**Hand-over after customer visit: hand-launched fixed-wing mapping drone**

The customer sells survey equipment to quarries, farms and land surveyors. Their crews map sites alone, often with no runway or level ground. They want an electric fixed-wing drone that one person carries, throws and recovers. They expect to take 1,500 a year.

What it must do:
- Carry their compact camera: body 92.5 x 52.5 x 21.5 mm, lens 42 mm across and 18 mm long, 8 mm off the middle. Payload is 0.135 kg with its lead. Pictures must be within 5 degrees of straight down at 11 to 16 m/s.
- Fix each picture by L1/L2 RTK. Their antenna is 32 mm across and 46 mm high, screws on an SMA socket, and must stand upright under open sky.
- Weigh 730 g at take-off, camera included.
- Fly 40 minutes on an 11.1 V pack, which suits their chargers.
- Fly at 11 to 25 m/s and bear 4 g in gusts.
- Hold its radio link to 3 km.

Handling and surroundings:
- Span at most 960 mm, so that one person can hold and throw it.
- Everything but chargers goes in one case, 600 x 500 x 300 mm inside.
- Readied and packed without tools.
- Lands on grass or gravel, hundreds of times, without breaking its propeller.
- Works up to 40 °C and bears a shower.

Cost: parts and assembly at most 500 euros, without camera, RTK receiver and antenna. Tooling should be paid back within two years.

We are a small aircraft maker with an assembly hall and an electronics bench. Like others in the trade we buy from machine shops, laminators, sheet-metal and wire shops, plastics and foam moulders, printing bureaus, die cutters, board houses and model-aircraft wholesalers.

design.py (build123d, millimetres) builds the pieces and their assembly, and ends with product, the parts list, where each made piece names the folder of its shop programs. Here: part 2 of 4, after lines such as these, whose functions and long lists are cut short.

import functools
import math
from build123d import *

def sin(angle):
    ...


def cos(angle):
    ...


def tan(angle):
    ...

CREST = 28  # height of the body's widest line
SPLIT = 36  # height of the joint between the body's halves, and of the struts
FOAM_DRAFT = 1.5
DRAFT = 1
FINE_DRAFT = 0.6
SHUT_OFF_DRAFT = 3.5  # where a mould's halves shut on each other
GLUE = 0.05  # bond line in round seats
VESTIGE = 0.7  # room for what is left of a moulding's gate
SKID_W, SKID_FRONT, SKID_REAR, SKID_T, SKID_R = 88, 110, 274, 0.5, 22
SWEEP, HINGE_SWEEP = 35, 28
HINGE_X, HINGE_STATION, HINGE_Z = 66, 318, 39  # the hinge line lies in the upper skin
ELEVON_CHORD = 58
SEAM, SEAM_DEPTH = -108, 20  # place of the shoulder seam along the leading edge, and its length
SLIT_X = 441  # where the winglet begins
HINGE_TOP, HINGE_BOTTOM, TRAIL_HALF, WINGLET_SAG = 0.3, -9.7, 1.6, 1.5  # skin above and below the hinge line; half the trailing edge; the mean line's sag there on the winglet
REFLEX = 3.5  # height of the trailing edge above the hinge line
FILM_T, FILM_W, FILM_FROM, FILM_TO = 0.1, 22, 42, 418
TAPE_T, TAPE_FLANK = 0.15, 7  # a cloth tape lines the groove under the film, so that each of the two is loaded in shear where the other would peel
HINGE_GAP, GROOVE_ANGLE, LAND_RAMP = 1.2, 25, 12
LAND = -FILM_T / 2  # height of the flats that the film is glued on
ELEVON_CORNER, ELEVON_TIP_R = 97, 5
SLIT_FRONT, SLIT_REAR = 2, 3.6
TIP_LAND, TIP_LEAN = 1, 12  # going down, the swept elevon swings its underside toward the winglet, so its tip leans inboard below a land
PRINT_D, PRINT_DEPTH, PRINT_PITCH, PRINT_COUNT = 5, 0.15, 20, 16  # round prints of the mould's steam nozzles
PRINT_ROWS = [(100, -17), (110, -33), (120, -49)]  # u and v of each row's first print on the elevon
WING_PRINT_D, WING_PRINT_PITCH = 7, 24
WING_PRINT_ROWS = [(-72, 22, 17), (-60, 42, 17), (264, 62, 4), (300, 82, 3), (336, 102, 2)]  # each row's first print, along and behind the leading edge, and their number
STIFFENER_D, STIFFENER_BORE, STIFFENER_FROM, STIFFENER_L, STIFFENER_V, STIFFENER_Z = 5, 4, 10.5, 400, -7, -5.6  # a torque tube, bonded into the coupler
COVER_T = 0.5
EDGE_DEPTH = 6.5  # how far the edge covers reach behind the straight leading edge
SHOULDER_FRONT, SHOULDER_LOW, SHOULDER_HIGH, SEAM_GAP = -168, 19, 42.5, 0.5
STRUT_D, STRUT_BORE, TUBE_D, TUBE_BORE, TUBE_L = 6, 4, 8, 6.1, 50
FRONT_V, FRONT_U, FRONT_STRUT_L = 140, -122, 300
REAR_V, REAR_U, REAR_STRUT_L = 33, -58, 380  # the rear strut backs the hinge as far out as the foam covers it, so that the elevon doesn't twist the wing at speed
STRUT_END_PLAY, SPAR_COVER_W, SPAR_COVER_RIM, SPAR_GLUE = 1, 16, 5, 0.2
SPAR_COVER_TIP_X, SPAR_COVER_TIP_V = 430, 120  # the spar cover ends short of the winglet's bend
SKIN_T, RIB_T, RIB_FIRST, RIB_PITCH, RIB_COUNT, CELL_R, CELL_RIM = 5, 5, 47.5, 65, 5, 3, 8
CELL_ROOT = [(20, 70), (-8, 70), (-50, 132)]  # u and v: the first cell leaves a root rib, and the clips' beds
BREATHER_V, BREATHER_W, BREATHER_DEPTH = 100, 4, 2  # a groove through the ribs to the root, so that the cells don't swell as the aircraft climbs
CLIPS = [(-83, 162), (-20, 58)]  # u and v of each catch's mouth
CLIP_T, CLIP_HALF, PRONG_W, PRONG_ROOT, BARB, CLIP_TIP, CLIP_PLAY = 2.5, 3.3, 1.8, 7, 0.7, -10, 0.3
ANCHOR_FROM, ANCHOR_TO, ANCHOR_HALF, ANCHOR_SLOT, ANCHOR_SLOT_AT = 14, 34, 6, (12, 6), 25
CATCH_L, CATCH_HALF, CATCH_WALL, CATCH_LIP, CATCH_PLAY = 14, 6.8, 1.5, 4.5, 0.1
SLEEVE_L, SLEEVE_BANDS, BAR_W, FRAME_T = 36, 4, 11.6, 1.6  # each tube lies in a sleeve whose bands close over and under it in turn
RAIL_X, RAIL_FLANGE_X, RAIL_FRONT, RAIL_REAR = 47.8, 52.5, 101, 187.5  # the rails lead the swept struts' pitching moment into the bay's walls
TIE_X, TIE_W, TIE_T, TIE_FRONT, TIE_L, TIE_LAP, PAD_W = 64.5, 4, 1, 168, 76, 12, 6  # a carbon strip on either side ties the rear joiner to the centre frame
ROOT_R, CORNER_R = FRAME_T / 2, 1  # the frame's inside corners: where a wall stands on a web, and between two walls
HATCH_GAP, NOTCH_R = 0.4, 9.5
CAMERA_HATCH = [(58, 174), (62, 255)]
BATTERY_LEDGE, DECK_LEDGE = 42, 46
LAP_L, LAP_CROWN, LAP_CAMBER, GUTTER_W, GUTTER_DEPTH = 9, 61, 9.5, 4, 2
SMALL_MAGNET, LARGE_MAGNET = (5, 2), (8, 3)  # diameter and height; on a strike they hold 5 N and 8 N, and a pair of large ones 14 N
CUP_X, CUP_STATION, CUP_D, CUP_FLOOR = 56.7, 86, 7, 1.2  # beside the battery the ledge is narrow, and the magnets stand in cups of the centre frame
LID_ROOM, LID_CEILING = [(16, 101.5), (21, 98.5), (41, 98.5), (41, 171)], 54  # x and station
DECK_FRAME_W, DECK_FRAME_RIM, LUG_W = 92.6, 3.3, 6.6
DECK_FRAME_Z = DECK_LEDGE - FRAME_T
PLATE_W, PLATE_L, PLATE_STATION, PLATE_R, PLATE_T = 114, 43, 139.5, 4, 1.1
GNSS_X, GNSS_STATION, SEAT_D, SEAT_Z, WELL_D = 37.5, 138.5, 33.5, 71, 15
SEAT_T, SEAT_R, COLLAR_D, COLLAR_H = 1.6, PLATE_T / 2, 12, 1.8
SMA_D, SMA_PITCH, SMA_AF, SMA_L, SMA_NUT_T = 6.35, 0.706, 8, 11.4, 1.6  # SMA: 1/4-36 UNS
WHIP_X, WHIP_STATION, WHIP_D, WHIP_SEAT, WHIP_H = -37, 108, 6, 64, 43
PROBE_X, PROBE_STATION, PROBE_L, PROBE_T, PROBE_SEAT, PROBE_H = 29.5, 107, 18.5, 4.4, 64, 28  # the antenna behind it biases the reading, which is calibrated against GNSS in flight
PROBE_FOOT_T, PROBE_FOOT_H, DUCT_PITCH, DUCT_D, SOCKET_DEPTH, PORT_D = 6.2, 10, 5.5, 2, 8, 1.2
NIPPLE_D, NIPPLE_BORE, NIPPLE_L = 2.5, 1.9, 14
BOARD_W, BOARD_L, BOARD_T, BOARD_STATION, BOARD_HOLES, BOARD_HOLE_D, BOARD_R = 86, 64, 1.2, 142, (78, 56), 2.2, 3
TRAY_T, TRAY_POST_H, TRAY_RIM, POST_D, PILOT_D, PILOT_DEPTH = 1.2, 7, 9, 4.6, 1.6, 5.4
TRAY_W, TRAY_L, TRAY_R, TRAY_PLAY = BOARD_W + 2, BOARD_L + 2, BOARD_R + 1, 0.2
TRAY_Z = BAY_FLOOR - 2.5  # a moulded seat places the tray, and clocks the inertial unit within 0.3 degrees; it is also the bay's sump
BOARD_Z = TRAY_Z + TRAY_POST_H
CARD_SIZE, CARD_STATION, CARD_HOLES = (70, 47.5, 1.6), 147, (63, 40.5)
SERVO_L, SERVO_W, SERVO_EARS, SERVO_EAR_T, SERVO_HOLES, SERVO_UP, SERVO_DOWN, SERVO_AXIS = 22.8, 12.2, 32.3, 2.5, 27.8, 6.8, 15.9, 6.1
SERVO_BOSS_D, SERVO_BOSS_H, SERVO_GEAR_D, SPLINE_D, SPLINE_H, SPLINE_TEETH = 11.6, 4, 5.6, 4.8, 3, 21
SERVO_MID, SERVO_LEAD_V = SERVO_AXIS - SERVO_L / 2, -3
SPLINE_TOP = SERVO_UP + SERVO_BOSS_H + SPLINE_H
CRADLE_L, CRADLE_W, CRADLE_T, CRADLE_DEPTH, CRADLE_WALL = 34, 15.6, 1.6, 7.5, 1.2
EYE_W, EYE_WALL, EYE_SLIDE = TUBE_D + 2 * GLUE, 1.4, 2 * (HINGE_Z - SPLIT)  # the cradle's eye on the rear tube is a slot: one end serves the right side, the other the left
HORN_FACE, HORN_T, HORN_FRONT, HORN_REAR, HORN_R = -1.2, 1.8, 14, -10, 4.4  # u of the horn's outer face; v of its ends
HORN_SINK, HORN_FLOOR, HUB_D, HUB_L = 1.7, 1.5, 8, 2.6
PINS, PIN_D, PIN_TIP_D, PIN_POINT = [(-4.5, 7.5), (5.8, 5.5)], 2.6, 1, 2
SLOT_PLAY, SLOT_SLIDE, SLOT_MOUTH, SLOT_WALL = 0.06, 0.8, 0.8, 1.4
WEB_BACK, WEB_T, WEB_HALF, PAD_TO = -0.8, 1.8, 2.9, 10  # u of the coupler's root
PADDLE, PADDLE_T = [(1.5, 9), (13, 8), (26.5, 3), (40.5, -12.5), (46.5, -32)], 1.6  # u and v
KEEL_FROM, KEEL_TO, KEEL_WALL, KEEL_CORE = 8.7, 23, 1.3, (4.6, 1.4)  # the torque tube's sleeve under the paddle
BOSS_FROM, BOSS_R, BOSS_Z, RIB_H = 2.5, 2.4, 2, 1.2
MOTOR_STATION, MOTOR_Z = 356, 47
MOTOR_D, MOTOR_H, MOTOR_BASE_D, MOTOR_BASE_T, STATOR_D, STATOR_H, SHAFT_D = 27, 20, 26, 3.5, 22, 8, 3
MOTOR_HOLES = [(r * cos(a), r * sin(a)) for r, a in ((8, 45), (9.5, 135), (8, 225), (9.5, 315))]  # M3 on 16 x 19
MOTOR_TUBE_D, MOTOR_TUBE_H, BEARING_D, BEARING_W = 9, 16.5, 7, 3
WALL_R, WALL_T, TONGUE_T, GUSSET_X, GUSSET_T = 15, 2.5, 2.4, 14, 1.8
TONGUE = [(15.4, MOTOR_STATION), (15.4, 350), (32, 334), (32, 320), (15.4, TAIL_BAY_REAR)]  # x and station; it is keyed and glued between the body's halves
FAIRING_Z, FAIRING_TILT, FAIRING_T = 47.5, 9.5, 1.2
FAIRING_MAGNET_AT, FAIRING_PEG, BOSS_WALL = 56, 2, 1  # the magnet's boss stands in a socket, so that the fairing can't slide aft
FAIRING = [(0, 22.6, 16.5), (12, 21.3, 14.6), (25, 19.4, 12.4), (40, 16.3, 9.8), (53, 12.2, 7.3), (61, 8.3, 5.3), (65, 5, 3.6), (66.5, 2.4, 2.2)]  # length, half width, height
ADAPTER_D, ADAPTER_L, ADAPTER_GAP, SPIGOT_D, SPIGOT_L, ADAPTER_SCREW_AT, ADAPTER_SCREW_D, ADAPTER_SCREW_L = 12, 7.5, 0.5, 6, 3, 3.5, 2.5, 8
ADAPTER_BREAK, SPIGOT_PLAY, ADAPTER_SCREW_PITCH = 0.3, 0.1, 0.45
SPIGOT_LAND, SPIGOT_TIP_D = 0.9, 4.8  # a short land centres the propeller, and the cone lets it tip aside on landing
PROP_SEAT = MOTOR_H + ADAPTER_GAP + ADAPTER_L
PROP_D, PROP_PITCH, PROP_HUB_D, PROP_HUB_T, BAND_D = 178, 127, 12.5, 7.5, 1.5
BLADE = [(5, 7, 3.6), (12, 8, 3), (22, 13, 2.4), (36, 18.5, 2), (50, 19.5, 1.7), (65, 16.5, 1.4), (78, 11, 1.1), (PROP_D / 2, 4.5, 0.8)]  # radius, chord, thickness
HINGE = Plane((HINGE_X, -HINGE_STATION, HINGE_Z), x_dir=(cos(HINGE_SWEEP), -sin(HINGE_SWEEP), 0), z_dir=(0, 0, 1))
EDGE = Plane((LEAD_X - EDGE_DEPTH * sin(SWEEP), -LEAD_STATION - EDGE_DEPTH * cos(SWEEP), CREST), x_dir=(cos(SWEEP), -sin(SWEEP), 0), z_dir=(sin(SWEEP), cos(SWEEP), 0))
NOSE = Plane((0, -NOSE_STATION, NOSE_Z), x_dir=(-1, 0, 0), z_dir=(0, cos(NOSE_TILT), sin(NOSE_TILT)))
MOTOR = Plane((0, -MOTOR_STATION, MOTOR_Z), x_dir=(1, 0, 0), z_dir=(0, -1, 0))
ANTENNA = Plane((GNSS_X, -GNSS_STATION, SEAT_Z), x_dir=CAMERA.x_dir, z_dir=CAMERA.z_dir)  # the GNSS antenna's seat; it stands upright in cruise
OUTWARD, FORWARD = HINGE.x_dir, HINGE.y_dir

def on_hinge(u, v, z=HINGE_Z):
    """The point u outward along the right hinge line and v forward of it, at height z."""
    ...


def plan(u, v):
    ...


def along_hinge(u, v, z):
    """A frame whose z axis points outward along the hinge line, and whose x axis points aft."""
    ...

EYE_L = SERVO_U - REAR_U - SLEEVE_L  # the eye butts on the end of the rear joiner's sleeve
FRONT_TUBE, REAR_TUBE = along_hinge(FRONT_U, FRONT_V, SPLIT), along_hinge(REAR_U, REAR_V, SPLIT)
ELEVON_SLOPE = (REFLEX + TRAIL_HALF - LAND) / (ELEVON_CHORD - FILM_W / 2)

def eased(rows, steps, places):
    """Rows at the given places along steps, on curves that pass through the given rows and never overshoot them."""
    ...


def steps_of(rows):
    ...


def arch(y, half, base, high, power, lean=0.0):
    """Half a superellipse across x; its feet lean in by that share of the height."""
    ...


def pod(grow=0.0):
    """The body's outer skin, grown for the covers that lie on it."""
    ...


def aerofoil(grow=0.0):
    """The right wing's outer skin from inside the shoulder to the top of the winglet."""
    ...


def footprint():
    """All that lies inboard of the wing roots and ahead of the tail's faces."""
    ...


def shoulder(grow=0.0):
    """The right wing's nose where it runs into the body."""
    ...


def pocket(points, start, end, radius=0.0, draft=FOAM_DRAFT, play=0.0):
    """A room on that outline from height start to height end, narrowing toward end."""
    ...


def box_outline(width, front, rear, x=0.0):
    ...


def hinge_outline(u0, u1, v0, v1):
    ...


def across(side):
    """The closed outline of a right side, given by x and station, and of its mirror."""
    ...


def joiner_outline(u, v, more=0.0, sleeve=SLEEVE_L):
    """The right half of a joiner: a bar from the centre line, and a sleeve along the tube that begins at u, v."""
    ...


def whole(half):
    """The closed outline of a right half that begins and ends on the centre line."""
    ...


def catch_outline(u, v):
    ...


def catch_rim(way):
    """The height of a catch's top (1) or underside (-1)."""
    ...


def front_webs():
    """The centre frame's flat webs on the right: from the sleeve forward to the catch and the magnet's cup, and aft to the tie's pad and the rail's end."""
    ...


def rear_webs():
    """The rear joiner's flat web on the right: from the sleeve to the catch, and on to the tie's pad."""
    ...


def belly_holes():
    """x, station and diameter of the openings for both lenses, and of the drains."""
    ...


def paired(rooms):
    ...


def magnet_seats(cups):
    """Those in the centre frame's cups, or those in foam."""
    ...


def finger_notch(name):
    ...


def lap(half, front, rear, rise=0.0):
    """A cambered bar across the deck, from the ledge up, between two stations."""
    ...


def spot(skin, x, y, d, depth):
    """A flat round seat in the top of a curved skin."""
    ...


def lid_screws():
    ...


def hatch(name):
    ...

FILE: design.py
def make_deck_lid():
    """Covers the autopilot, and carries the antennas, the probe and their electronics."""
    half, seam = CAMERA_HATCH[0][0] - HATCH_GAP, CAMERA_HATCH[0][1]
    with BuildPart() as lid:
        add([hatch("deck"), lap(half, seam - HATCH_GAP, seam + GUTTER_W, -GUTTER_DEPTH), lap(half, seam + GUTTER_W, seam + LAP_L)])
        add(finger_notch("battery"), mode=Mode.SUBTRACT)
        for x, station, d, floor in ((GNSS_X, GNSS_STATION, WELL_D, LID_CEILING), (WHIP_X, WHIP_STATION, WHIP_D + 2 * GLUE, LID_CEILING), (WHIP_X, WHIP_STATION, WHIP_D + 3.2, WHIP_SEAT - 1.5)):
            with Locations((x, -station, floor)):
                Cylinder(d / 2, 25, align=(Align.CENTER, Align.CENTER, Align.MIN), mode=Mode.SUBTRACT)
        with BuildSketch(Plane.XY.offset(LID_CEILING)):
            with Locations((PROBE_X, -PROBE_STATION - VESTIGE / 2)):
                RectangleRounded(PROBE_FOOT_T + 2 * GLUE, PROBE_L + 2 * GLUE + VESTIGE, 2)
        extrude(amount=25, mode=Mode.SUBTRACT)
    return lid.part


def spar_seats():
    """The seats of the right wing's struts and clips, half in the wing and half in its spar cover."""
    seats = [Solid.make_cylinder(STRUT_D / 2 + GLUE, length + 2 * STRUT_END_PLAY, frame) for frame, length in ((FRONT_TUBE, FRONT_STRUT_L), (REAR_TUBE, REAR_STRUT_L))]
    for u, v in CLIPS:
        for start, end, half in ((CLIP_TIP, ANCHOR_TO, CLIP_HALF), (ANCHOR_FROM, ANCHOR_TO + VESTIGE, ANCHOR_HALF)):
            seats += [pocket(hinge_outline(u + start, u + end, v - half, v + half), SPLIT, SPLIT + way * CLIP_T / 2, draft=SHUT_OFF_DRAFT, play=SPAR_GLUE) for way in (1, -1)]
    return seats


def tip_u(v, inboard=0.0):
    """Where the spar cover ends at that v, or a line that far inboard of its end."""
    return slit_u(v, SLIT_X - SPAR_COVER_TIP_X + inboard)


def spar_outline():
    """The opening in the right wing's underside: along its root and both struts, and on toward the tip."""
    (u, v), half = CLIPS[0], SPAR_COVER_W / 2
    clip_u, clip_v, front_end = u + ANCHOR_TO + SPAR_COVER_RIM, v + ANCHOR_HALF + SPAR_COVER_RIM, FRONT_U + FRONT_STRUT_L + 2 + SPAR_COVER_RIM
    corners = [(REAR_U, REAR_V - half), (tip_u(REAR_V - half), REAR_V - half), (tip_u(SPAR_COVER_TIP_V), SPAR_COVER_TIP_V), (front_end, FRONT_V + half),
               (clip_u, FRONT_V + half), (clip_u, clip_v), (FRONT_U, clip_v)]
    return [plan(u, v) for u, v in corners]


def spar_room(play=0.0):
    return pocket(spar_outline(), SPLIT, 0, 3, draft=0, play=play)


def wing_cell(face, way):
    """Its floor follows the skin."""
    with BuildPart() as cell:
        extrude(face, amount=12, dir=(0, 0, way))
        draft(cell.faces().filter_by(Plane.XY, reverse=True), Plane((0, 0, SPLIT), z_dir=(0, 0, way)), FOAM_DRAFT)
        fillet(cell.edges().filter_by(Plane.XY, reverse=True), CELL_R)
        add(aerofoil().translate((0, 0, -way * SKIN_T)), mode=Mode.INTERSECT)
    return cell.part


@functools.cache
def wing_cells(way):
    """The halves of the right wing's cells that lie in the wing (1) or in its spar cover (-1). The two outer cells lie in the cover alone."""
    rear, front, tip = REAR_V + SPAR_COVER_W / 2, FRONT_V - SPAR_COVER_W / 2, SPAR_COVER_TIP_V - 2 * CELL_RIM
    with BuildSketch(HINGE.offset(SPLIT - HINGE_Z)) as outline:
        Polygon((CELL_ROOT[0][0], rear), (tip_u(rear, CELL_RIM), rear), (tip_u(tip, CELL_RIM), tip), (RIB_FIRST + 3 * RIB_PITCH, front), *CELL_ROOT[::-1], align=None)
        with Locations(*[(RIB_FIRST + k * RIB_PITCH, FRONT_V / 2) for k in range(RIB_COUNT)]):
            Rectangle(RIB_T, 2 * FRONT_V, mode=Mode.SUBTRACT)
    return [wing_cell(face, way) for face in outline.sketch.faces().sort_by(Axis.X)[:RIB_COUNT - way]]


def breather():
    last = RIB_FIRST + (RIB_COUNT - 1) * RIB_PITCH + RIB_T
    return pocket(hinge_outline(REAR_U, last, BREATHER_V - BREATHER_W / 2, BREATHER_V + BREATHER_W / 2), SPLIT, SPLIT - BREATHER_DEPTH, draft=SHUT_OFF_DRAFT)


@functools.cache
def elevon_room():
    """What the wing leaves free for the elevon, its hinge and its coupler."""
    with BuildPart() as room:
        with BuildSketch(along_hinge(-30, 0, HINGE_Z)):
            Polygon((90, 15), (-HINGE_GAP - (15 + LAND) * tan(GROOVE_ANGLE), 15), (-HINGE_GAP, -LAND), (-FILM_W / 2, -LAND), (-FILM_W / 2 - 15 / tan(LAND_RAMP), -15), (90, -15), align=None)
        extrude(amount=520)
        split(bisect_by=Plane.YZ.offset(SLIT_X), keep=Keep.BOTTOM)
        with BuildSketch(HINGE.offset(-15)):
            with BuildLine():
                edge = Spline((3.5, PADDLE[0][1] + 1.5), *[(u + 0.6, v + 1.2) for u, v in PADDLE[1:4]])
                Polyline(edge @ 1, (-20, PADDLE[3][1]), (-20, HORN_FRONT + 1.5), (3.5, HORN_FRONT + 1.5), edge @ 0)
            make_face()
        extrude(amount=30, dir=(0, 0, 1))
    return room.part


@functools.cache
def wing_panel():
    with BuildPart() as panel:
        add(aerofoil())
        add(footprint(), mode=Mode.SUBTRACT)
        add(elevon_room(), mode=Mode.SUBTRACT)
    return max(panel.solids(), key=lambda s: s.volume)


def wing_prints():
    return [tuple(EDGE.from_local_coords((along + k * WING_PRINT_PITCH, 0, EDGE_DEPTH - behind)))[:2] for along, behind, count in WING_PRINT_ROWS for k in range(count)]


@functools.cache
def make_right_wing():
    with BuildPart() as wing:
        add(wing_panel())
        add([spar_room(), *spar_seats()], mode=Mode.SUBTRACT)
        add(wing_cells(1), mode=Mode.SUBTRACT)
        add([spot(aerofoil(), x, y, WING_PRINT_D, PRINT_DEPTH + 0.1) for x, y in wing_prints()], mode=Mode.SUBTRACT)
    return wing.part


def make_left_wing():
    return mirror(make_right_wing(), about=Plane.YZ)


@functools.cache
def make_right_spar_cover():
    """Closes the wing under its struts, clips and cells."""
    with BuildPart() as cover:
        add(wing_panel())
        add(spar_room(-SPAR_GLUE), mode=Mode.INTERSECT)
        add([*spar_seats(), *wing_cells(-1), breather()], mode=Mode.SUBTRACT)
    return cover.part


def make_left_spar_cover():
    return mirror(make_right_spar_cover(), about=Plane.YZ)


def elevon_top(front, rear, rise=0.0):
    """The elevon's upper skin from v = front to v = rear: the film's flat, then the reflexed tail."""
    return [(front, LAND + rise), (-FILM_W / 2, LAND + rise), (rear, LAND + rise - (rear + FILM_W / 2) * ELEVON_SLOPE)]


def slit_u(v, gap):
    """Where the elevon ends, that far inboard of the winglet."""
    return (SLIT_X - gap - HINGE_X - v * sin(HINGE_SWEEP)) / cos(HINGE_SWEEP)


def elevon_outline():
    """Under the coupler's paddle the elevon ends at the torque tube's sleeve."""
    root, rear = KEEL_TO + SPAR_GLUE, -ELEVON_CHORD - 0.5
    return [(root, 1), (root, HORN_REAR + (rear - HORN_REAR) * root / ELEVON_CORNER), (ELEVON_CORNER + 1, rear), (slit_u(-ELEVON_CHORD, SLIT_REAR), rear), (slit_u(1, SLIT_FRONT), 1)]


def tip_relief():
    """The leaning face under the elevon's tip; its normal points at the winglet."""
    rear, front = (Vector(u, v, LAND - TIP_LAND) for u, v in elevon_outline()[-2:])
    return Plane(front, z_dir=Vector(0, 0, -1).rotate(Axis((0, 0, 0), front - rear), TIP_LEAN - 90))


def elevon_prints():
    return [(u + k * PRINT_PITCH, v) for u, v in PRINT_ROWS for k in range(PRINT_COUNT)]


def nose_v(depth):
    """Where the elevon's nose lies, that far under the film."""
    return -HINGE_GAP - depth * tan(FOAM_DRAFT)


@functools.cache
def make_right_elevon():
    """In the hinge's frame: x along the hinge line, y forward."""
    with BuildPart() as elevon:
        with BuildSketch(Plane.YZ):
            Polygon(*elevon_top(-HINGE_GAP, -ELEVON_CHORD), (-ELEVON_CHORD, REFLEX - TRAIL_HALF), (nose_v(LAND - HINGE_BOTTOM), HINGE_BOTTOM), align=None)
        extrude(amount=480, dir=(1, 0, 0))
        with BuildSketch(Plane.XY.offset(-12)) as outline:
            Polygon(*elevon_outline(), align=None)
            fillet(outline.vertices().sort_by(Axis.X)[-1], ELEVON_TIP_R)
        extrude(amount=24, mode=Mode.INTERSECT)
        split(bisect_by=tip_relief(), keep=Keep.BOTTOM)
        with BuildSketch(Plane.YZ.offset(STIFFENER_FROM)):
            with Locations((STIFFENER_V, STIFFENER_Z - STIFFENER_D)):
                SlotCenterToCenter(2 * STIFFENER_D, STIFFENER_D + 2 * GLUE, rotation=90)
        extrude(amount=STIFFENER_L + 0.6, mode=Mode.SUBTRACT)
        with BuildSketch(Plane((0, 0, LAND - FILM_W / 2 * ELEVON_SLOPE), x_dir=(1, 0, 0), z_dir=(0, ELEVON_SLOPE, 1))):
            with Locations(*elevon_prints()):
                Circle(PRINT_D / 2)
        extrude(amount=PRINT_DEPTH, both=True, mode=Mode.SUBTRACT)
    return elevon.part


def make_left_elevon():
    return mirror(make_right_elevon(), about=Plane.XZ)


# ======== Covers and sheet pieces
def in_frame(frame, shape):
    return shape.transform_shape(frame.forward_transform)


def cover(frame, outer, inner, low, high):
    """The skin between two solids, trimmed to a box in that frame."""
    with BuildPart() as skin:
        with Locations(low):
            Box(*(Vector(high) - Vector(low)), align=Align.MIN)
        add(in_frame(frame, outer), mode=Mode.INTERSECT)
        add(in_frame(frame, inner), mode=Mode.SUBTRACT)
    return skin.part


NOSE_BOX = ((-70, -50, 0), (70, 0, 50))
SHOULDER_BOX = ((SHOULDER_FRONT, CREST - SHOULDER_HIGH, 0), (SEAM - SEAM_GAP, CREST - SHOULDER_LOW, 60))
EDGE_BOX = ((SEAM + SEAM_GAP, -25, 0), (343, 25, 30))


def make_nose_cover():
    return cover(NOSE, pod(COVER_T), pod(), *NOSE_BOX)


@functools.cache
def make_right_shoulder_cover():
    return cover(EDGE, pod(COVER_T) + shoulder(COVER_T), pod() + shoulder(), *SHOULDER_BOX)


def make_left_shoulder_cover():
    return mirror(make_right_shoulder_cover(), about=Plane.XZ)


@functools.cache
def make_right_edge_cover():
    return cover(EDGE, aerofoil(COVER_T), aerofoil(), *EDGE_BOX)


def make_left_edge_cover():
    return mirror(make_right_edge_cover(), about=Plane.XZ)


def make_belly_skid():
    with BuildPart() as skid:
        with BuildSketch():
            with Locations((0, -(SKID_FRONT + SKID_REAR) / 2)):
                RectangleRounded(SKID_W, SKID_REAR - SKID_FRONT, SKID_R)
            for x, station, d in belly_holes():
                with Locations((x, -station)):
                    Circle(d / 2, mode=Mode.SUBTRACT)
        extrude(amount=SKID_T)
    return skid.part


def make_hinge_film():
    with BuildPart() as film:
        with BuildSketch(Plane.XY.offset(-FILM_T / 2)):
            with Locations(((FILM_FROM + FILM_TO) / 2, 0)):
                RectangleRounded(FILM_TO - FILM_FROM, FILM_W, 1)
        extrude(amount=FILM_T)
    return film.part

def make_groove_tape():
    """In the hinge's frame: up the wing's bevel, across under the film, and down the elevon's nose."""
    wing, elevon = HINGE_GAP + TAPE_FLANK * sin(GROOVE_ANGLE), nose_v(TAPE_FLANK)
    with BuildPart() as tape:
        with BuildSketch(Plane.YZ.offset(FILM_FROM)):
            Polygon((wing, LAND - TAPE_FLANK * cos(GROOVE_ANGLE)), (HINGE_GAP, LAND), (-HINGE_GAP, LAND), (elevon, LAND - TAPE_FLANK), (elevon + TAPE_T, LAND - TAPE_FLANK),
                    (TAPE_T - HINGE_GAP, LAND - TAPE_T), (HINGE_GAP - TAPE_T * tan(45 - GROOVE_ANGLE / 2), LAND - TAPE_T),
                    (wing - TAPE_T * cos(GROOVE_ANGLE), LAND - TAPE_FLANK * cos(GROOVE_ANGLE) - TAPE_T * sin(GROOVE_ANGLE)), align=None)
        extrude(amount=FILM_TO - FILM_FROM, dir=(1, 0, 0))
    return tape.part


def antenna_seat(wall=0.0, floor=0.0):
    """The round seat of the GNSS antenna, or the room under it. The plate leaves its mould along the antenna's axis."""
    deep = 13
    return Solid.make_cone(SEAT_D / 2 - wall + (deep - floor) * tan(DRAFT), SEAT_D / 2 - wall, deep - floor, ANTENNA.offset(-deep))


def seat_room():
    with BuildPart() as room:
        add(antenna_seat(PLATE_T, SEAT_T))
        fillet(room.edges().sort_by(Axis.Z)[-1], SEAT_R)
    return room.part


def socket_collar():
    """Keys the socket's hexagon, so that it doesn't turn with the antenna."""
    with BuildPart() as collar:
        with BuildSketch(Plane.XZ):
            with BuildLine():
                Polyline((COLLAR_D / 2, -SEAT_R), (COLLAR_D / 2, -COLLAR_H), (0, -COLLAR_H), (0, 0), (COLLAR_D / 2 + SEAT_R, 0))
                RadiusArc((COLLAR_D / 2, -SEAT_R), (COLLAR_D / 2 + SEAT_R, 0), SEAT_R)
            make_face()
        revolve(axis=Axis.Z)
        with BuildSketch():
            RegularPolygon(SMA_AF / 2 + 0.15, 6, major_radius=False)
        extrude(amount=-COLLAR_H, mode=Mode.SUBTRACT)
    return ANTENNA.offset(-SEAT_T).location * collar.part


def plate_outline():
    with BuildPart() as part:
        with BuildSketch(Plane.XY.offset(LID_CEILING)):
            with Locations((0, -PLATE_STATION)):
                RectangleRounded(PLATE_W, PLATE_L, PLATE_R)
        extrude(amount=20)
    return part.part


@functools.cache
def plate_block():
    """The deck plate's outside, with all that lies under it filled."""
    with BuildPart() as block:
        add(pod(PLATE_T))
        add(plate_outline(), mode=Mode.INTERSECT)
        add(antenna_seat())
        fillet(block.faces().filter_by(lambda face: face.inner_wires()).sort_by(SortBy.AREA)[-1].inner_wires()[0].edges(), SEAT_R)
    return block.part


def make_deck_plate():
    """Carries the antenna's socket, which the foam could not hold."""
    with BuildPart() as plate:
        add(plate_block())
        add(seat_room(), mode=Mode.SUBTRACT)
        add(pod(), mode=Mode.SUBTRACT)
        add(socket_collar())
        with Locations(ANTENNA):
            Hole(SMA_D / 2 + 0.1, 3)
    return plate.part


@functools.cache
def hood(wall=0.0):
    """The motor fairing's outer body, or the room inside it."""
    steps = steps_of(FAIRING)
    rows = eased(FAIRING, steps, [sum(steps) * k / 15 for k in range(16)])
    length, base = FAIRING[-1][0], -1.0 if wall else 0.0
    sections = []
    for s, half, high in rows:
        y = s - 1.6 * wall * (s / length) ** 3 - (wall if s == 0 else 0)
        top = arch(y, half - wall, base, high - wall - base, 2.3, 0.06)
        sections.append(Wire([top, Edge.make_line(top @ 1, top @ 0)]))
    return Solid.make_loft(sections)


def fairing_boss():
    """Hangs from the fairing's roof into the foam's socket, with a seat for the magnet."""
    seat, floor, high = LARGE_MAGNET[0] / 2 + GLUE, LARGE_MAGNET[1] - FAIRING_PEG, 12
    lean, mouth = (high + FAIRING_PEG) * tan(DRAFT), seat + LARGE_MAGNET[1] * tan(DRAFT)
    with BuildPart() as boss:
        with BuildSketch(Plane.XZ.offset(-FAIRING_MAGNET_AT)):
            Polygon((mouth, -FAIRING_PEG), (seat + BOSS_WALL, -FAIRING_PEG), (seat + BOSS_WALL + lean, high), (seat - 0.25 - lean, high), (seat - 0.25, floor), (seat, floor), align=None)
        revolve(axis=Axis((0, FAIRING_MAGNET_AT, 0), (0, 0, 1)))
    return boss.part


def make_motor_fairing():
    with BuildPart() as fairing:
        add(hood())
        add(hood(FAIRING_T) - fairing_boss(), mode=Mode.SUBTRACT)
        add(fairing_boss().split(Plane.XY, Keep.BOTTOM))
    return fairing.part


# ======== Frame and wing joint
def bar_walls(u, v, rails):
    """The bar with both sleeves, and the rails that cross it, drafted upward and downward from the body's joint."""
    with BuildPart() as walls:
        with BuildSketch(Plane.XY.offset(SPLIT)) as outline:
            for points in (whole(joiner_outline(u, v)), *rails):
                Polygon(*points, align=None)
            fillet([corner for corner in outline.vertices() if abs(corner.X) < RAIL_X + FRAME_T and corner.Y != -RAIL_FRONT and corner.Y != -RAIL_REAR], CORNER_R)
        for face in (outline.sketch.face(), -outline.sketch.face()):
            extrude(face, amount=BAR_W / 2, taper=FINE_DRAFT)
    return walls.part


def bar_pocket(u, v, way):
    """Hollows the bar between the sleeves from above (1) or below (-1)."""
    _, (x, y), _, nose, front, _ = joiner_outline(u, v, -FRAME_T, -ROOT_R)
    with BuildPart() as room:
        add(pocket(whole([(0, y), (x - ROOT_R, y), nose, front, (0, front[1])]), SPLIT + way * BAR_W / 2, SPLIT + way * FRAME_T / 2, CORNER_R, draft=FINE_DRAFT))
        fillet(room.edges().group_by(Axis.Z)[-(way < 0)], ROOT_R)
    return room.part


def sleeve_bore(u, v):
    return Solid.make_cylinder(TUBE_D / 2 + GLUE, SLEEVE_L + 3, along_hinge(u - 0.1, v, SPLIT))


def sleeve_spans(u, way):
    """u of both ends of each stretch of a sleeve that is open upward (1) or downward (-1). Lift presses a tube's inner end on a lower band, and its outer end under an upper one."""
    pitch = SLEEVE_L / SLEEVE_BANDS
    return [(u + k * pitch - 0.1 * (k == 0), u + (k + 1) * pitch + (k == SLEEVE_BANDS - 1)) for k in range(way < 0, SLEEVE_BANDS, 2)]


def sleeve_windows(u, v, way):
    """Each runs on past the band opposite by its corners' radius, so that the corners have nothing under them."""
    radius, high = TUBE_D / 2 + GLUE, BAR_W / 2
    return [pocket(hinge_outline(start - ROOT_R, end + ROOT_R, v - radius, v + radius), SPLIT + way * high, SPLIT, ROOT_R + high * tan(DRAFT), draft=DRAFT, play=high * tan(DRAFT))
            for start, end in sleeve_spans(u, way)]


def catch_rooms(clip):
    """The insides of the right and the left catch for that clip: a flared throat, and behind it the lips that the barbs snap over."""
    throat, wide = CLIP_HALF + CATCH_PLAY, CATCH_HALF - CATCH_WALL
    with BuildPart() as room:
        with BuildSketch(Plane(on_hinge(*clip, SPLIT - CLIP_T / 2 - CATCH_PLAY), x_dir=OUTWARD, z_dir=(0, 0, 1))) as outline:
            Polygon((1, 0), (1, throat + 1.4), (-1.8, throat), (-CATCH_LIP, throat), (-CATCH_LIP - 0.3, wide), (CATCH_WALL - CATCH_L, wide), (CATCH_WALL - CATCH_L, 0), align=None)
            mirror(about=Plane.XZ)
            fillet(outline.vertices().group_by(Axis.Y)[0] + outline.vertices().group_by(Axis.Y)[-1], CATCH_WALL / 3)
        extrude(amount=CLIP_T + 2)
    return paired([room.part])


def rooted(walls, webs):
    """Flat webs on those outlines, and their mirrors, with a fillet above and below wherever they meet the walls."""
    with BuildPart() as plate:
        with Locations((0, walls.center().Y, SPLIT)):
            Box(200, 200, FRAME_T, align=(Align.CENTER, Align.CENTER, Align.MAX))
        add(walls)
        fillet([edge for face in plate.faces().sort_by(SortBy.AREA)[-2:] for root in face.inner_wires() for edge in root.edges()], ROOT_R)
        with BuildSketch(Plane.XY.offset(SPLIT + CORNER_R)):
            for web in webs:
                Polygon(*web, align=None)
            mirror(about=Plane.YZ)
        extrude(amount=FRAME_T + 2 * CORNER_R, dir=(0, 0, -1), mode=Mode.INTERSECT)
    return plate.part


def joiner(u, v, clip, webs, rails=(), cups=()):
    """Two sleeves on a bar of H section, each with its wing's catch on a web. At 4 g the front one bears 2.2 N m: 80 N on its end bands, and 27 MPa in the bar."""
    catch = [pocket(catch_outline(*clip), SPLIT, catch_rim(way), 1, draft=FINE_DRAFT) for way in (1, -1)]
    with BuildPart() as part:
        add([bar_walls(u, v, rails), *paired([*catch, *cups])])
        add(rooted(part.part, webs))
        for way in (1, -1):
            add([bar_pocket(u, v, way), *paired(sleeve_windows(u, v, way))], mode=Mode.SUBTRACT)
        add([*paired([sleeve_bore(u, v)]), *catch_rooms(clip)], mode=Mode.SUBTRACT)
    return part.part


def make_rear_joiner():
    return joiner(REAR_U, REAR_V, CLIPS[1], rear_webs())


def make_frame_tie():
    with BuildPart() as tie:
        Box(TIE_W, TIE_L, TIE_T, align=(Align.CENTER, Align.MAX, Align.MIN))
    return tie.part


def grid(pitch, station):
    return [(i * pitch[0] / 2, -station + j * pitch[1] / 2) for i in (-1, 1) for j in (-1, 1)]


def posts(places, low, high):
    return [Solid.make_cone(POST_D / 2 + (high - low) * tan(FINE_DRAFT), POST_D / 2, high - low, Plane((x, y, low))) for x, y in places]


def pilots(places, mouth, depth, way=-1):
    """Holes for 2 mm thread-forming screws, which go down (-1) or up (1) from their mouths."""
    return [Solid.make_cone(PILOT_D / 2 + 0.03 - depth * tan(FINE_DRAFT), PILOT_D / 2 + 0.03, depth, Plane((x, y, mouth + way * depth), z_dir=(0, 0, -way))) for x, y in places]


def cup_cores():
    """Hollow the magnets' cups from below."""
    low, radius = SPLIT - FRAME_T, SMALL_MAGNET[0] / 2 - 0.2
    high = BATTERY_LEDGE - SMALL_MAGNET[1] - CUP_FLOOR - low
    return paired([Solid.make_cone(radius, radius - high * tan(DRAFT), high, Plane((CUP_X, -CUP_STATION, low)))])


def make_centre_frame():
    """Joins the front tubes and catches. Its webs carry cups for the battery hatch's rear magnets, and its rails end in posts for the deck lid's screws."""
    rails, foot = [box_outline(FRAME_T, RAIL_FRONT, RAIL_REAR, way * RAIL_X) for way in (1, -1)], Plane((CUP_X, -CUP_STATION, SPLIT))
    wide = CUP_D / 2 + (BATTERY_LEDGE - SPLIT) * tan(FINE_DRAFT)
    cup = [Solid.make_cone(wide, CUP_D / 2, BATTERY_LEDGE - SPLIT, foot), Solid.make_cylinder(wide, FRAME_T, foot.offset(-FRAME_T))]
    with BuildPart() as frame:
        add(joiner(FRONT_U, FRONT_V, CLIPS[0], front_webs(), rails, cup))
        add(posts(lid_screws(), SPLIT, DECK_FRAME_Z))
        add([*pilots(lid_screws(), DECK_FRAME_Z, DECK_FRAME_Z - SPLIT - FRAME_T), *magnet_seats(cups=True), *cup_cores()], mode=Mode.SUBTRACT)
    return frame.part


def make_deck_frame():
    """Glued under the deck lid. The GNSS receiver hangs from its four posts, and its lugs lie under the camera hatch."""
    holes, (wide, long) = grid(CARD_HOLES, CARD_STATION), CARD_HOLES
    lug = RAIL_REAR - CARD_STATION - long / 2
    with BuildPart() as frame:
        with BuildSketch(Plane.XY.offset(DECK_FRAME_Z)):
            with Locations((0, -CARD_STATION)):
                RectangleRounded(DECK_FRAME_W, long + 4 * DECK_FRAME_RIM, 2)
                RectangleRounded(wide - 2 * DECK_FRAME_RIM, long + 2, 2, mode=Mode.SUBTRACT)
                RectangleRounded(CARD_SIZE[0] + 2, long - 2 * DECK_FRAME_RIM, 2, mode=Mode.SUBTRACT)
            for way in (1, -1):
                with Locations((way * (DECK_FRAME_W / 2 - LUG_W / 2), lug / 2 - RAIL_REAR)):
                    Rectangle(LUG_W, lug)
                with Locations((way * (RAIL_X + DECK_FRAME_W / 2 - LUG_W / 2) / 2, -RAIL_REAR)):
                    SlotCenterToCenter(RAIL_X - DECK_FRAME_W / 2 + LUG_W / 2, LUG_W)
            with Locations(*lid_screws()):
                Circle(BOARD_HOLE_D / 2, mode=Mode.SUBTRACT)
        extrude(amount=FRAME_T)
        add(posts(holes, DECK_FRAME_Z, DECK_FRAME_Z + PILOT_DEPTH + 1.2))
        add(pilots(holes, DECK_FRAME_Z, PILOT_DEPTH, 1), mode=Mode.SUBTRACT)
    return frame.part


def make_board_tray():
    holes = grid(BOARD_HOLES, BOARD_STATION)
    with BuildPart() as tray:
        with BuildSketch(Plane.XY.offset(TRAY_Z)):
            with Locations((0, -BOARD_STATION)):
                RectangleRounded(TRAY_W, TRAY_L, TRAY_R)
                with GridLocations((TRAY_W - TRAY_RIM) / 2, 1, 2, 1):
                    RectangleRounded(TRAY_W / 2 - 1.5 * TRAY_RIM, TRAY_L - 2 * TRAY_RIM, BOARD_R, mode=Mode.SUBTRACT)
        extrude(amount=TRAY_T)
        add(posts(holes, TRAY_Z, BOARD_Z))
        add(pilots(holes, BOARD_Z, TRAY_POST_H - 1), mode=Mode.SUBTRACT)
    return tray.part


def carbon_tube(outer, bore, length, male):
    with BuildPart() as tube:
        add(ring(outer, bore, length))
        if male:
            chamfer(tube.edges().group_by(Axis.Z)[0].sort_by(SortBy.RADIUS)[-1], 0.5)
        else:
            chamfer(tube.edges().group_by(Axis.Z)[-1].sort_by(SortBy.RADIUS)[0], 0.4)
    return tube.part


def make_front_strut():
    return carbon_tube(STRUT_D, STRUT_BORE, FRONT_STRUT_L, True)


def make_rear_strut():
    return carbon_tube(STRUT_D, STRUT_BORE, REAR_STRUT_L, True)


def make_receiving_tube():
    return carbon_tube(TUBE_D, TUBE_BORE, TUBE_L, False)


def make_elevon_stiffener():
    return ring(STIFFENER_D, STIFFENER_BORE, STIFFENER_L)


@functools.cache
def make_wing_clip():
    """Two barbed prongs on an anchor, whose slot keys it in the glue. The barbs go in on 15 degrees and pull out on 55, at about 10 N."""
    heel = -CATCH_LIP - CLIP_PLAY
    crest = heel - BARB / tan(55)
    with BuildPart() as clip:
        with BuildSketch(Plane.XY.offset(-CLIP_T / 2)):
            Polygon((CLIP_TIP, 0), (ANCHOR_TO, 0), (ANCHOR_TO, ANCHOR_HALF), (ANCHOR_FROM + 3, ANCHOR_HALF), (ANCHOR_FROM, CLIP_HALF), (heel, CLIP_HALF),
                    (crest, CLIP_HALF + BARB), (crest - 0.5, CLIP_HALF + BARB), (CLIP_TIP, CLIP_HALF + BARB - (crest - 0.5 - CLIP_TIP) * tan(15)), align=None)
            mirror(about=Plane.XZ)
            with Locations((CLIP_TIP, 0)):
                SlotOverall(2 * (PRONG_ROOT - CLIP_TIP), 2 * (CLIP_HALF - PRONG_W), mode=Mode.SUBTRACT)
            with Locations((ANCHOR_SLOT_AT, 0)):
                SlotOverall(*ANCHOR_SLOT, mode=Mode.SUBTRACT)
        extrude(amount=CLIP_T)
    return clip.part


# ======== Elevon drive
SERVO_SCREWS = [(SERVO_MID - SERVO_HOLES / 2, 0), (SERVO_MID + SERVO_HOLES / 2, 0)]


def make_servo_case():
    with BuildPart() as case:
        with Locations((SERVO_MID, 0, (SERVO_UP - SERVO_DOWN) / 2)):
            Box(SERVO_L, SERVO_W, SERVO_UP + SERVO_DOWN)
        fillet(case.edges().filter_by(Axis.Z), 0.6)
        with BuildSketch():
            with Locations((SERVO_MID, 0)):
                RectangleRounded(SERVO_EARS, SERVO_W, 1)
            with Locations(*SERVO_SCREWS):
                Circle(1.1, mode=Mode.SUBTRACT)
        extrude(amount=SERVO_EAR_T)
        with BuildSketch(Plane.XY.offset(SERVO_UP)):
            Circle(SERVO_BOSS_D / 2)
            with Locations((-SERVO_BOSS_D / 2 - 0.8, 0)):
                Circle(SERVO_GEAR_D / 2)
        extrude(amount=SERVO_BOSS_H)
        with Locations((0, 0, SERVO_UP + SERVO_BOSS_H)):
            Hole(SPLINE_D / 2 + 0.05, 4)
    return case.part


def spline_outline(outer):
    """The servo's spline: 21 teeth on 4.8."""
    return [((outer / 2 - 0.2 * (k % 2)) * cos(180 * k / SPLINE_TEETH), (outer / 2 - 0.2 * (k % 2)) * sin(180 * k / SPLINE_TEETH)) for k in range(2 * SPLINE_TEETH)]


def make_servo_output():
    with BuildPart() as output:
        with BuildSketch(Plane.XY.offset(SERVO_UP)):
            Circle(SPLINE_D / 2)
        extrude(amount=SERVO_BOSS_H + 0.2)
        with BuildSketch(Plane.XY.offset(SERVO_UP + SERVO_BOSS_H)):
            Polygon(*spline_outline(SPLINE_D - 0.02), align=None)
        extrude(amount=SPLINE_H)
        with Locations((0, 0, SPLINE_TOP)):
            Hole(1, 4.5)
    return output.part


def cradle_window():
    with BuildPart() as window:
        with BuildSketch(Plane.XY.offset(-CRADLE_DEPTH)):
            with Locations((SERVO_MID, 0)):
                RectangleRounded(SERVO_L + 0.3, SERVO_W + 0.3, 0.5)
        extrude(amount=CRADLE_DEPTH, taper=-FINE_DRAFT)
    return window.part


def cradle_eye():
    with BuildPart() as eye:
        with BuildSketch(Plane.XY.offset(-EYE_L)):
            with Locations((-REAR_V, 0)):
                SlotCenterToCenter(EYE_SLIDE, EYE_W, rotation=90)
        extrude(amount=EYE_L, taper=-FINE_DRAFT)
    return eye.part


def make_servo_cradle():
    """In the servo's frame: the ears bear on z = 0. Its eye is bonded on the rear tube, which sets the servo's axis parallel to the struts and on the hinge line."""
    with BuildPart() as cradle:
        with BuildSketch():
            with Locations((SERVO_MID + CRADLE_L / 2, 0)):
                RectangleRounded(SERVO_MID + CRADLE_L / 2 + REAR_V, CRADLE_W, 1.5, align=(Align.MAX, Align.CENTER))
        extrude(amount=-CRADLE_T)
        with BuildSketch(Plane(origin=(0, 0, 0), x_dir=(1, 0, 0), z_dir=(0, 0, -1))):
            with Locations((-REAR_V, 0)):
                SlotCenterToCenter(EYE_SLIDE, EYE_W + 2 * EYE_WALL, rotation=90)
        extrude(amount=EYE_L, taper=FINE_DRAFT)
        with BuildSketch(Plane(origin=(0, 0, -CRADLE_T), x_dir=(1, 0, 0), z_dir=(0, 0, -1))):
            with Locations((SERVO_MID, 0)):
                RectangleRounded(SERVO_L + 0.4 + 2 * CRADLE_WALL, SERVO_W + 0.4 + 2 * CRADLE_WALL, 1.5)
        extrude(amount=CRADLE_DEPTH - CRADLE_T, taper=FINE_DRAFT)
        with Locations(*[(x, y, -CRADLE_DEPTH) for x, y in SERVO_SCREWS]):
            Cone(POST_D / 2, POST_D / 2 + 0.1, CRADLE_DEPTH - 0.5, align=(Align.CENTER, Align.CENTER, Align.MIN))
        add([cradle_window(), cradle_eye(), *pilots(SERVO_SCREWS, 0, CRADLE_DEPTH - 1)], mode=Mode.SUBTRACT)
    return cradle.part


def horn_sockets():
    """The spline's socket and the screw's hole."""
    with BuildPart() as sockets:
        with BuildSketch():
            Polygon(*spline_outline(SPLINE_D), align=None)
        extrude(amount=-HUB_L)
        Cylinder(1.1, HORN_FLOOR, align=(Align.CENTER, Align.CENTER, Align.MIN))
    return sockets.part


def make_servo_horn():
    """In the servo's frame, with z = 0 on the spline's end. Its two pins enter the coupler as the wing is pushed home."""
    face = HORN_FLOOR + HORN_SINK
    with BuildPart() as horn:
        with BuildSketch(Plane.XY.offset(face - HORN_T)):
            with Locations((-(HORN_FRONT + HORN_REAR) / 2, 0)):
                SlotOverall(HORN_FRONT - HORN_REAR, 2 * HORN_R)
        extrude(amount=HORN_T)
        with BuildSketch(Plane((0, 0, face - HORN_T), z_dir=(0, 0, -1))):
            Circle(HUB_D / 2)
        extrude(amount=face - HORN_T + HUB_L, taper=DRAFT)
        for v, length in PINS:
            with BuildSketch(Plane.XZ.shift_origin((-v, 0, face))):
                shank = length - PIN_POINT
                Polygon((0, 0), (PIN_D / 2, 0), (PIN_D / 2 - shank * tan(FINE_DRAFT), shank), (PIN_TIP_D / 2, length), (0, length), align=None)
            revolve(axis=Axis((-v, 0, 0), (0, 0, 1)))
        with Locations((0, 0, face)):
            Hole(2.2, HORN_SINK)
        add(horn_sockets(), mode=Mode.SUBTRACT)
    return horn.part


def paddle_prism():
    with BuildPart() as prism:
        with BuildSketch(Plane.XY.offset(-12)):
            with BuildLine():
                edge = Spline(*PADDLE)
                Polyline(edge @ 1, (1.5, HORN_REAR), (WEB_BACK, HORN_REAR), (WEB_BACK, PADDLE[0][1]), edge @ 0)
            make_face()
        extrude(amount=24, dir=(0, 0, 1))
    return prism.part


def pin_slots():
    """Close on the pins in the way that they drive, longer along the horn, and flared at their mouths."""
    high = PIN_D + SLOT_PLAY - 2 * (WEB_BACK - HORN_FACE) * tan(FINE_DRAFT)
    with BuildPart() as slots:
        for v, length in PINS:
            for more, depth, taper in ((0, length, FINE_DRAFT), (2 * SLOT_MOUTH, 1.5 * SLOT_MOUTH, 40)):
                with BuildSketch(Plane.YZ.offset(WEB_BACK)):
                    with Locations((v, 0)):
                        SlotOverall(high + SLOT_SLIDE + more, high + more)
                extrude(amount=depth, taper=taper)
    return slots.part


def keel_cores():
    """The torque tube's bore, and a slot that thins the wall above it."""
    depth = KEEL_TO - STIFFENER_FROM
    with BuildPart() as cores:
        with BuildSketch(Plane((KEEL_TO, 0, 0), x_dir=(0, -1, 0), z_dir=(-1, 0, 0))):
            with Locations((-STIFFENER_V, STIFFENER_Z)):
                Circle(STIFFENER_D / 2 + GLUE / 2 + depth * tan(FINE_DRAFT))
            with Locations((-STIFFENER_V, LAND - KEEL_CORE[1] / 2 - 0.1)):
                SlotOverall(*KEEL_CORE)
        extrude(amount=depth, taper=FINE_DRAFT)
    return cores.part


def keel(v, half, z, start, end):
    """A round-bottomed boss that hangs under the paddle, with its axis at v, z."""
    flare = (LAND - z) * tan(DRAFT)
    with BuildPart() as boss:
        with BuildSketch(Plane.YZ.offset(start)):
            with BuildLine():
                Polyline((v + half, z), (v + half + flare, LAND), (v - half - flare, LAND), (v - half, z))
                ThreePointArc((v - half, z), (v, z - half), (v + half, z))
            make_face()
        extrude(amount=end - start, dir=(1, 0, 0))
    return boss.part


@functools.cache
def make_right_coupler():
    """In the hinge's frame. The paddle is glued on the elevon's root and the sleeve on its torque tube, so that no torque passes through foam."""
    front, rear, boss_v = PADDLE[0][1] + 1, PADDLE[-1][1] - 1, PINS[0][0]
    with BuildPart() as coupler:
        with BuildSketch(Plane.YZ.offset(WEB_BACK)):
            Polygon(*elevon_top(front, rear), *elevon_top(front, rear, PADDLE_T)[::-1], align=None)
        extrude(amount=60, dir=(1, 0, 0))
        for low, to in ((LAND, PAD_TO), (-WEB_HALF, WEB_BACK + WEB_T)):  # root pad and web
            with Locations((WEB_BACK, HORN_REAR, low)):
                Box(to - WEB_BACK, front - HORN_REAR, WEB_HALF - low, align=Align.MIN)
        half = (PIN_D + SLOT_SLIDE) / 2 + SLOT_WALL
        add([keel(v, half, half - WEB_HALF - 0.4, WEB_BACK, WEB_BACK + length + WEB_T + 0.4) for v, length in PINS])
        add(paddle_prism(), mode=Mode.INTERSECT)
        add(keel(STIFFENER_V, STIFFENER_D / 2 + KEEL_WALL, STIFFENER_Z, KEEL_FROM, KEEL_TO))
        with BuildSketch(Plane.XY.offset(BOSS_Z)):
            with BuildLine():
                Polyline((BOSS_FROM + BOSS_R, boss_v + BOSS_R), (PAD_TO, boss_v + BOSS_R), (PAD_TO, boss_v), (BOSS_FROM, boss_v))
                RadiusArc((BOSS_FROM, boss_v), (BOSS_FROM + BOSS_R, boss_v + BOSS_R), BOSS_R)
            make_face()
        revolve(axis=Axis((0, boss_v, BOSS_Z), (1, 0, 0)), revolution_arc=180)
        with BuildSketch(Plane.XZ.offset(-PINS[1][0])):
            Polygon((WEB_BACK, WEB_HALF), (PAD_TO, WEB_HALF), (PAD_TO, WEB_HALF + RIB_H / 3), (WEB_BACK, WEB_HALF + RIB_H), align=None)
        extrude(amount=0.5, both=True)
        add([pin_slots(), keel_cores()], mode=Mode.SUBTRACT)
    return coupler.part


def make_left_coupler():
    return mirror(make_right_coupler(), about=Plane.XZ)


# ======== Propeller drive, in the motor's frame: z aft from the mounting face, y up
WIRE_Y, WIRE_NOTCH_W, WIRE_NOTCH_R = 10.8, 9, 1.7  # the motor's leads lie in a notch that is open to the top, so that their bullets pass no hole


def wall_t(y):
    """The thickness of the mount's wall at that height above the motor's axis."""
    return WALL_T - y * tan(FINE_DRAFT)


def wall_holes():
    with BuildPart() as holes:
        with BuildSketch(MOTOR):
            Circle(3.5)
            with Locations(*MOTOR_HOLES):
                Circle(1.7)
            with Locations((0, WIRE_Y - WIRE_NOTCH_R)):
                RectangleRounded(WIRE_NOTCH_W, WALL_R - WIRE_Y + 2 * WIRE_NOTCH_R + 0.5, WIRE_NOTCH_R, align=(Align.CENTER, Align.MIN))
        extrude(amount=-WALL_T - 1)
        split(bisect_by=wall_front(), keep=Keep.BOTTOM)
    return holes.part


def wall_front():
    return Plane((0, WALL_T - MOTOR_STATION, MOTOR_Z), x_dir=(1, 0, 0), z_dir=(0, 1, tan(FINE_DRAFT)))


def make_motor_mount():
    """In the aircraft's frame. Two gussets spread a landing's knock on the propeller over the whole tongue."""
    foot, front = SPLIT - MOTOR_Z, TONGUE[-1][1] + 2
    with BuildPart() as gusset:
        add(pocket(box_outline(GUSSET_T, front, MOTOR_STATION - 1, GUSSET_X), SPLIT, MOTOR_Z, draft=FINE_DRAFT))
        split(bisect_by=Plane((0, -front, SPLIT + 1), z_dir=(0, MOTOR_Z - SPLIT - 1, MOTOR_STATION - front)), keep=Keep.BOTTOM)
    with BuildPart() as mount:
        with BuildSketch(MOTOR):
            with BuildLine():
                Polyline((WALL_R, 0), (WALL_R - foot * tan(DRAFT), foot), (foot * tan(DRAFT) - WALL_R, foot), (-WALL_R, 0))
                ThreePointArc((-WALL_R, 0), (0, WALL_R), (WALL_R, 0))
            make_face()
        extrude(amount=-WALL_T - 1)
        split(bisect_by=wall_front(), keep=Keep.BOTTOM)
        add([pocket(across(TONGUE), SPLIT - TONGUE_T, SPLIT, draft=0), *paired([gusset.part])])
        root = mount.edges().filter_by(Axis.X).filter_by_position(Axis.Z, SPLIT - 0.01, SPLIT + 0.01).filter_by_position(Axis.Y, WALL_T - MOTOR_STATION, WALL_T - MOTOR_STATION + 0.5)
        fillet(root.sort_by(SortBy.LENGTH)[-1], WALL_T / 3)
        add(wall_holes(), mode=Mode.SUBTRACT)
    return mount.part


def make_motor_base():
    with BuildPart() as base:
        with BuildSketch():
            Circle(MOTOR_BASE_D / 2)
            with PolarLocations(MOTOR_BASE_D / 2, 4):
                Circle(5.2, mode=Mode.SUBTRACT)
            with Locations(*MOTOR_HOLES):
                Circle(1.5, mode=Mode.SUBTRACT)
        extrude(amount=MOTOR_BASE_T)
        Cylinder(MOTOR_TUBE_D / 2, MOTOR_TUBE_H, align=(Align.CENTER, Align.CENTER, Align.MIN))
        Hole(BEARING_D / 2 - 0.5)
        with Locations((0, 0, BEARING_W / 2), (0, 0, MOTOR_TUBE_H - BEARING_W / 2)):
            Cylinder(BEARING_D / 2, BEARING_W, mode=Mode.SUBTRACT)
    return base.part


def make_motor_stator():
    middle = MOTOR_BASE_T + 7
    with BuildPart() as stator:
        with Locations((0, 0, middle)):
            Cylinder(STATOR_D / 2, STATOR_H)
            Cylinder(STATOR_D / 2 - 1, STATOR_H + 3)  # coils
            Cylinder(MOTOR_TUBE_D / 2, MOTOR_H, mode=Mode.SUBTRACT)
            with PolarLocations(STATOR_D * 0.42, 12):
                Box(STATOR_D * 0.3, 0.9, MOTOR_H, mode=Mode.SUBTRACT)
    return stator.part


def make_motor_rotor():
    with BuildPart() as rotor:
        with BuildSketch(Plane.XY.offset(MOTOR_BASE_T + 1.5)):
            Circle(MOTOR_D / 2)
            Circle(STATOR_D / 2 + 0.25, mode=Mode.SUBTRACT)
        extrude(amount=MOTOR_TUBE_H - MOTOR_BASE_T - 2)
    return rotor.part


def make_motor_end_bell():
    rim, shaft = MOTOR_TUBE_H - 0.5, SHAFT_D / 2
    with BuildPart() as bell:
        with BuildSketch(Plane.XZ):
            Polygon((0, -1.5), (2.1, -1.5), (2.1, -0.05), (shaft, -0.05), (shaft, MOTOR_TUBE_H), (2.1, MOTOR_TUBE_H), (2.1, MOTOR_TUBE_H + 0.6), (STATOR_D / 2 + 0.25, MOTOR_TUBE_H + 0.4),
                    (STATOR_D / 2 + 0.25, rim), (MOTOR_D / 2, rim), (MOTOR_D / 2, rim + 1.2), (ADAPTER_D / 2 + 1, MOTOR_H), (shaft, MOTOR_H),
                    (shaft, PROP_SEAT + 1.7), (shaft - 0.3, PROP_SEAT + 2), (0, PROP_SEAT + 2), align=None)
        revolve(axis=Axis.Z)
        with Locations((0, 0, MOTOR_H)):
            with PolarLocations(9, 5):
                Cylinder(1.8, 8, mode=Mode.SUBTRACT)  # cooling holes
    return bell.part


def ring(outer, bore, width):
    with BuildPart() as part:
        with BuildSketch():
            Circle(outer / 2)
            Circle(bore / 2, mode=Mode.SUBTRACT)
        extrude(amount=width)
    return part.part


def make_motor_bearing():
    return ring(BEARING_D, SHAFT_D, BEARING_W)


def make_propeller_adapter():
    """Stands on z = 0; the propeller lies on its shoulder. Two cross screws clamp the shaft and anchor the bands."""
    with BuildPart() as adapter:
        Cylinder(ADAPTER_D / 2, ADAPTER_L, align=(Align.CENTER, Align.CENTER, Align.MIN))
        chamfer(adapter.edges().filter_by(GeomType.CIRCLE), ADAPTER_BREAK)
        with BuildSketch(Plane.XZ.shift_origin((0, 0, ADAPTER_L))):
            land = (SPIGOT_D - SPIGOT_PLAY) / 2
            Polygon((0, 0), (land, 0), (land, SPIGOT_LAND), (SPIGOT_TIP_D / 2, SPIGOT_L), (0, SPIGOT_L), align=None)
        revolve(axis=Axis.Z)
        Hole(SHAFT_D / 2 + 0.01)
        chamfer(adapter.edges().group_by(Axis.Z)[0].sort_by(SortBy.RADIUS)[0], ADAPTER_BREAK)
        chamfer(adapter.edges().group_by(Axis.Z)[-1].sort_by(SortBy.RADIUS)[0], 0.2)
        with Locations(Plane.XZ.shift_origin((0, 0, ADAPTER_SCREW_AT))):
            Hole(ADAPTER_SCREW_D / 2)
    return adapter.part

def blade_section(radius, chord, thick):
    angle = math.degrees(math.atan(PROP_PITCH / (2 * math.pi * max(radius, 26))))
    spot = lambda along, up: (radius, along * cos(angle) + up * sin(angle), PROP_HUB_T / 2 + along * sin(angle) - up * cos(angle))
    shape = [(0.55, 0), (0.25, 0.5), (-0.15, 0.7), (-0.38, 0.42), (-0.45, 0), (-0.36, -0.25), (-0.1, -0.3), (0.25, -0.25), (0.55, -0.2)]
    points = [spot(a * chord, b * thick) for a, b in shape]
    return Wire([Edge.make_spline(points, parameters=list(range(len(points)))), Edge.make_line(points[-1], points[0])])


def make_propeller():
    blade = Solid.make_loft([blade_section(*row) for row in BLADE])
    with BuildPart() as propeller:
        Cylinder(PROP_HUB_D / 2, PROP_HUB_T, align=(Align.CENTER, Align.CENTER, Align.MIN))
        add([blade, blade.rotate(Axis.Z, 180)])
        Hole(SPIGOT_D / 2)
    return propeller.part


def band(reach, half):
    """A rubber band hooked under both adapter screws and drawn over the hub; z = 0 is the propeller's seat."""
    hook = Vector(0, reach, ADAPTER_SCREW_AT - ADAPTER_L - ADAPTER_SCREW_D / 2 - BAND_D / 2)
    rim = Vector(0, math.sqrt((PROP_HUB_D / 2 + BAND_D / 2) ** 2 - half ** 2), PROP_HUB_T + BAND_D / 2)
    leg = hook + (rim - hook).normalized() * half
    with BuildPart() as part:
        with BuildLine() as path:
            for way in (1, -1):
                FilletPolyline((way * half, leg.Y, leg.Z), (way * half, rim.Y, rim.Z), (way * half, -rim.Y, rim.Z), (way * half, -leg.Y, leg.Z), radius=1.2)
                ThreePointArc((-half, way * leg.Y, leg.Z), (0, way * hook.Y, hook.Z), (half, way * leg.Y, leg.Z))
        with BuildSketch(Plane((half, 0, rim.Z), z_dir=(0, 1, 0))):
            Circle(BAND_D / 2)
        sweep(path=path.wire())
    return part.part


def make_inner_band():
    return band(PROP_HUB_D / 2 + BAND_D / 2, ADAPTER_SCREW_D / 2 + BAND_D / 2)


def make_outer_band():
    return band(PROP_HUB_D / 2 + 1.5 * BAND_D + 0.02, ADAPTER_SCREW_D / 2 + 1.5 * BAND_D + 0.1)


# ======== Sensors, antennas and electrics
PITOT_Z, STATIC_Z = PROBE_H - 6, PROBE_H - 10
NIPPLE_Z = PROBE_SEAT - PROBE_FOOT_H + SOCKET_DEPTH - NIPPLE_L
DUCTS = [(DUCT_PITCH, PITOT_Z + 1.5), (-DUCT_PITCH, STATIC_Z + 1.5)]


def probe_sockets():
    """In the foot: sockets for the pitot nipple, the status lamp and the static nipple."""
    return [Solid.make_cone(d / 2, d / 2 - SOCKET_DEPTH * tan(FINE_DRAFT), SOCKET_DEPTH, Plane((0, y, -PROBE_FOOT_H))) for y, d in ((DUCT_PITCH, NIPPLE_D + 0.22), (0, 3.2), (-DUCT_PITCH, NIPPLE_D + 0.22))]


def probe_blank():
    """The probe as moulded, before its ducts and ports are drilled. z = 0 is the deck."""
    with BuildPart() as probe:
        with BuildSketch():
            RectangleRounded(PROBE_T, PROBE_L, 1.5)
        extrude(amount=PROBE_H, taper=FINE_DRAFT)
        with BuildSketch(Plane(origin=(0, 0, 0), x_dir=(1, 0, 0), z_dir=(0, 0, -1))):
            RectangleRounded(PROBE_FOOT_T, PROBE_L, 2)
        extrude(amount=PROBE_FOOT_H, taper=FINE_DRAFT)
        add(probe_sockets(), mode=Mode.SUBTRACT)
    return probe.part


def make_pitot_probe():
    with BuildPart() as probe:
        add(probe_blank())
        for y, top in DUCTS:
            with Locations(Plane((0, y, -PROBE_FOOT_H), z_dir=(0, 0, -1))):
                Hole(DUCT_D / 2, PROBE_FOOT_H + top)
        with Locations(Plane((0, PROBE_L / 2, PITOT_Z), z_dir=(0, 1, 0))):
            Hole(PORT_D / 2, PROBE_L / 2 - DUCT_PITCH)
        with Locations(Plane((0, -DUCT_PITCH, STATIC_Z), z_dir=(1, 0, 0))):
            Hole(PORT_D / 2)
    return probe.part


def make_hose_nipple():
    return ring(NIPPLE_D, NIPPLE_BORE, NIPPLE_L)
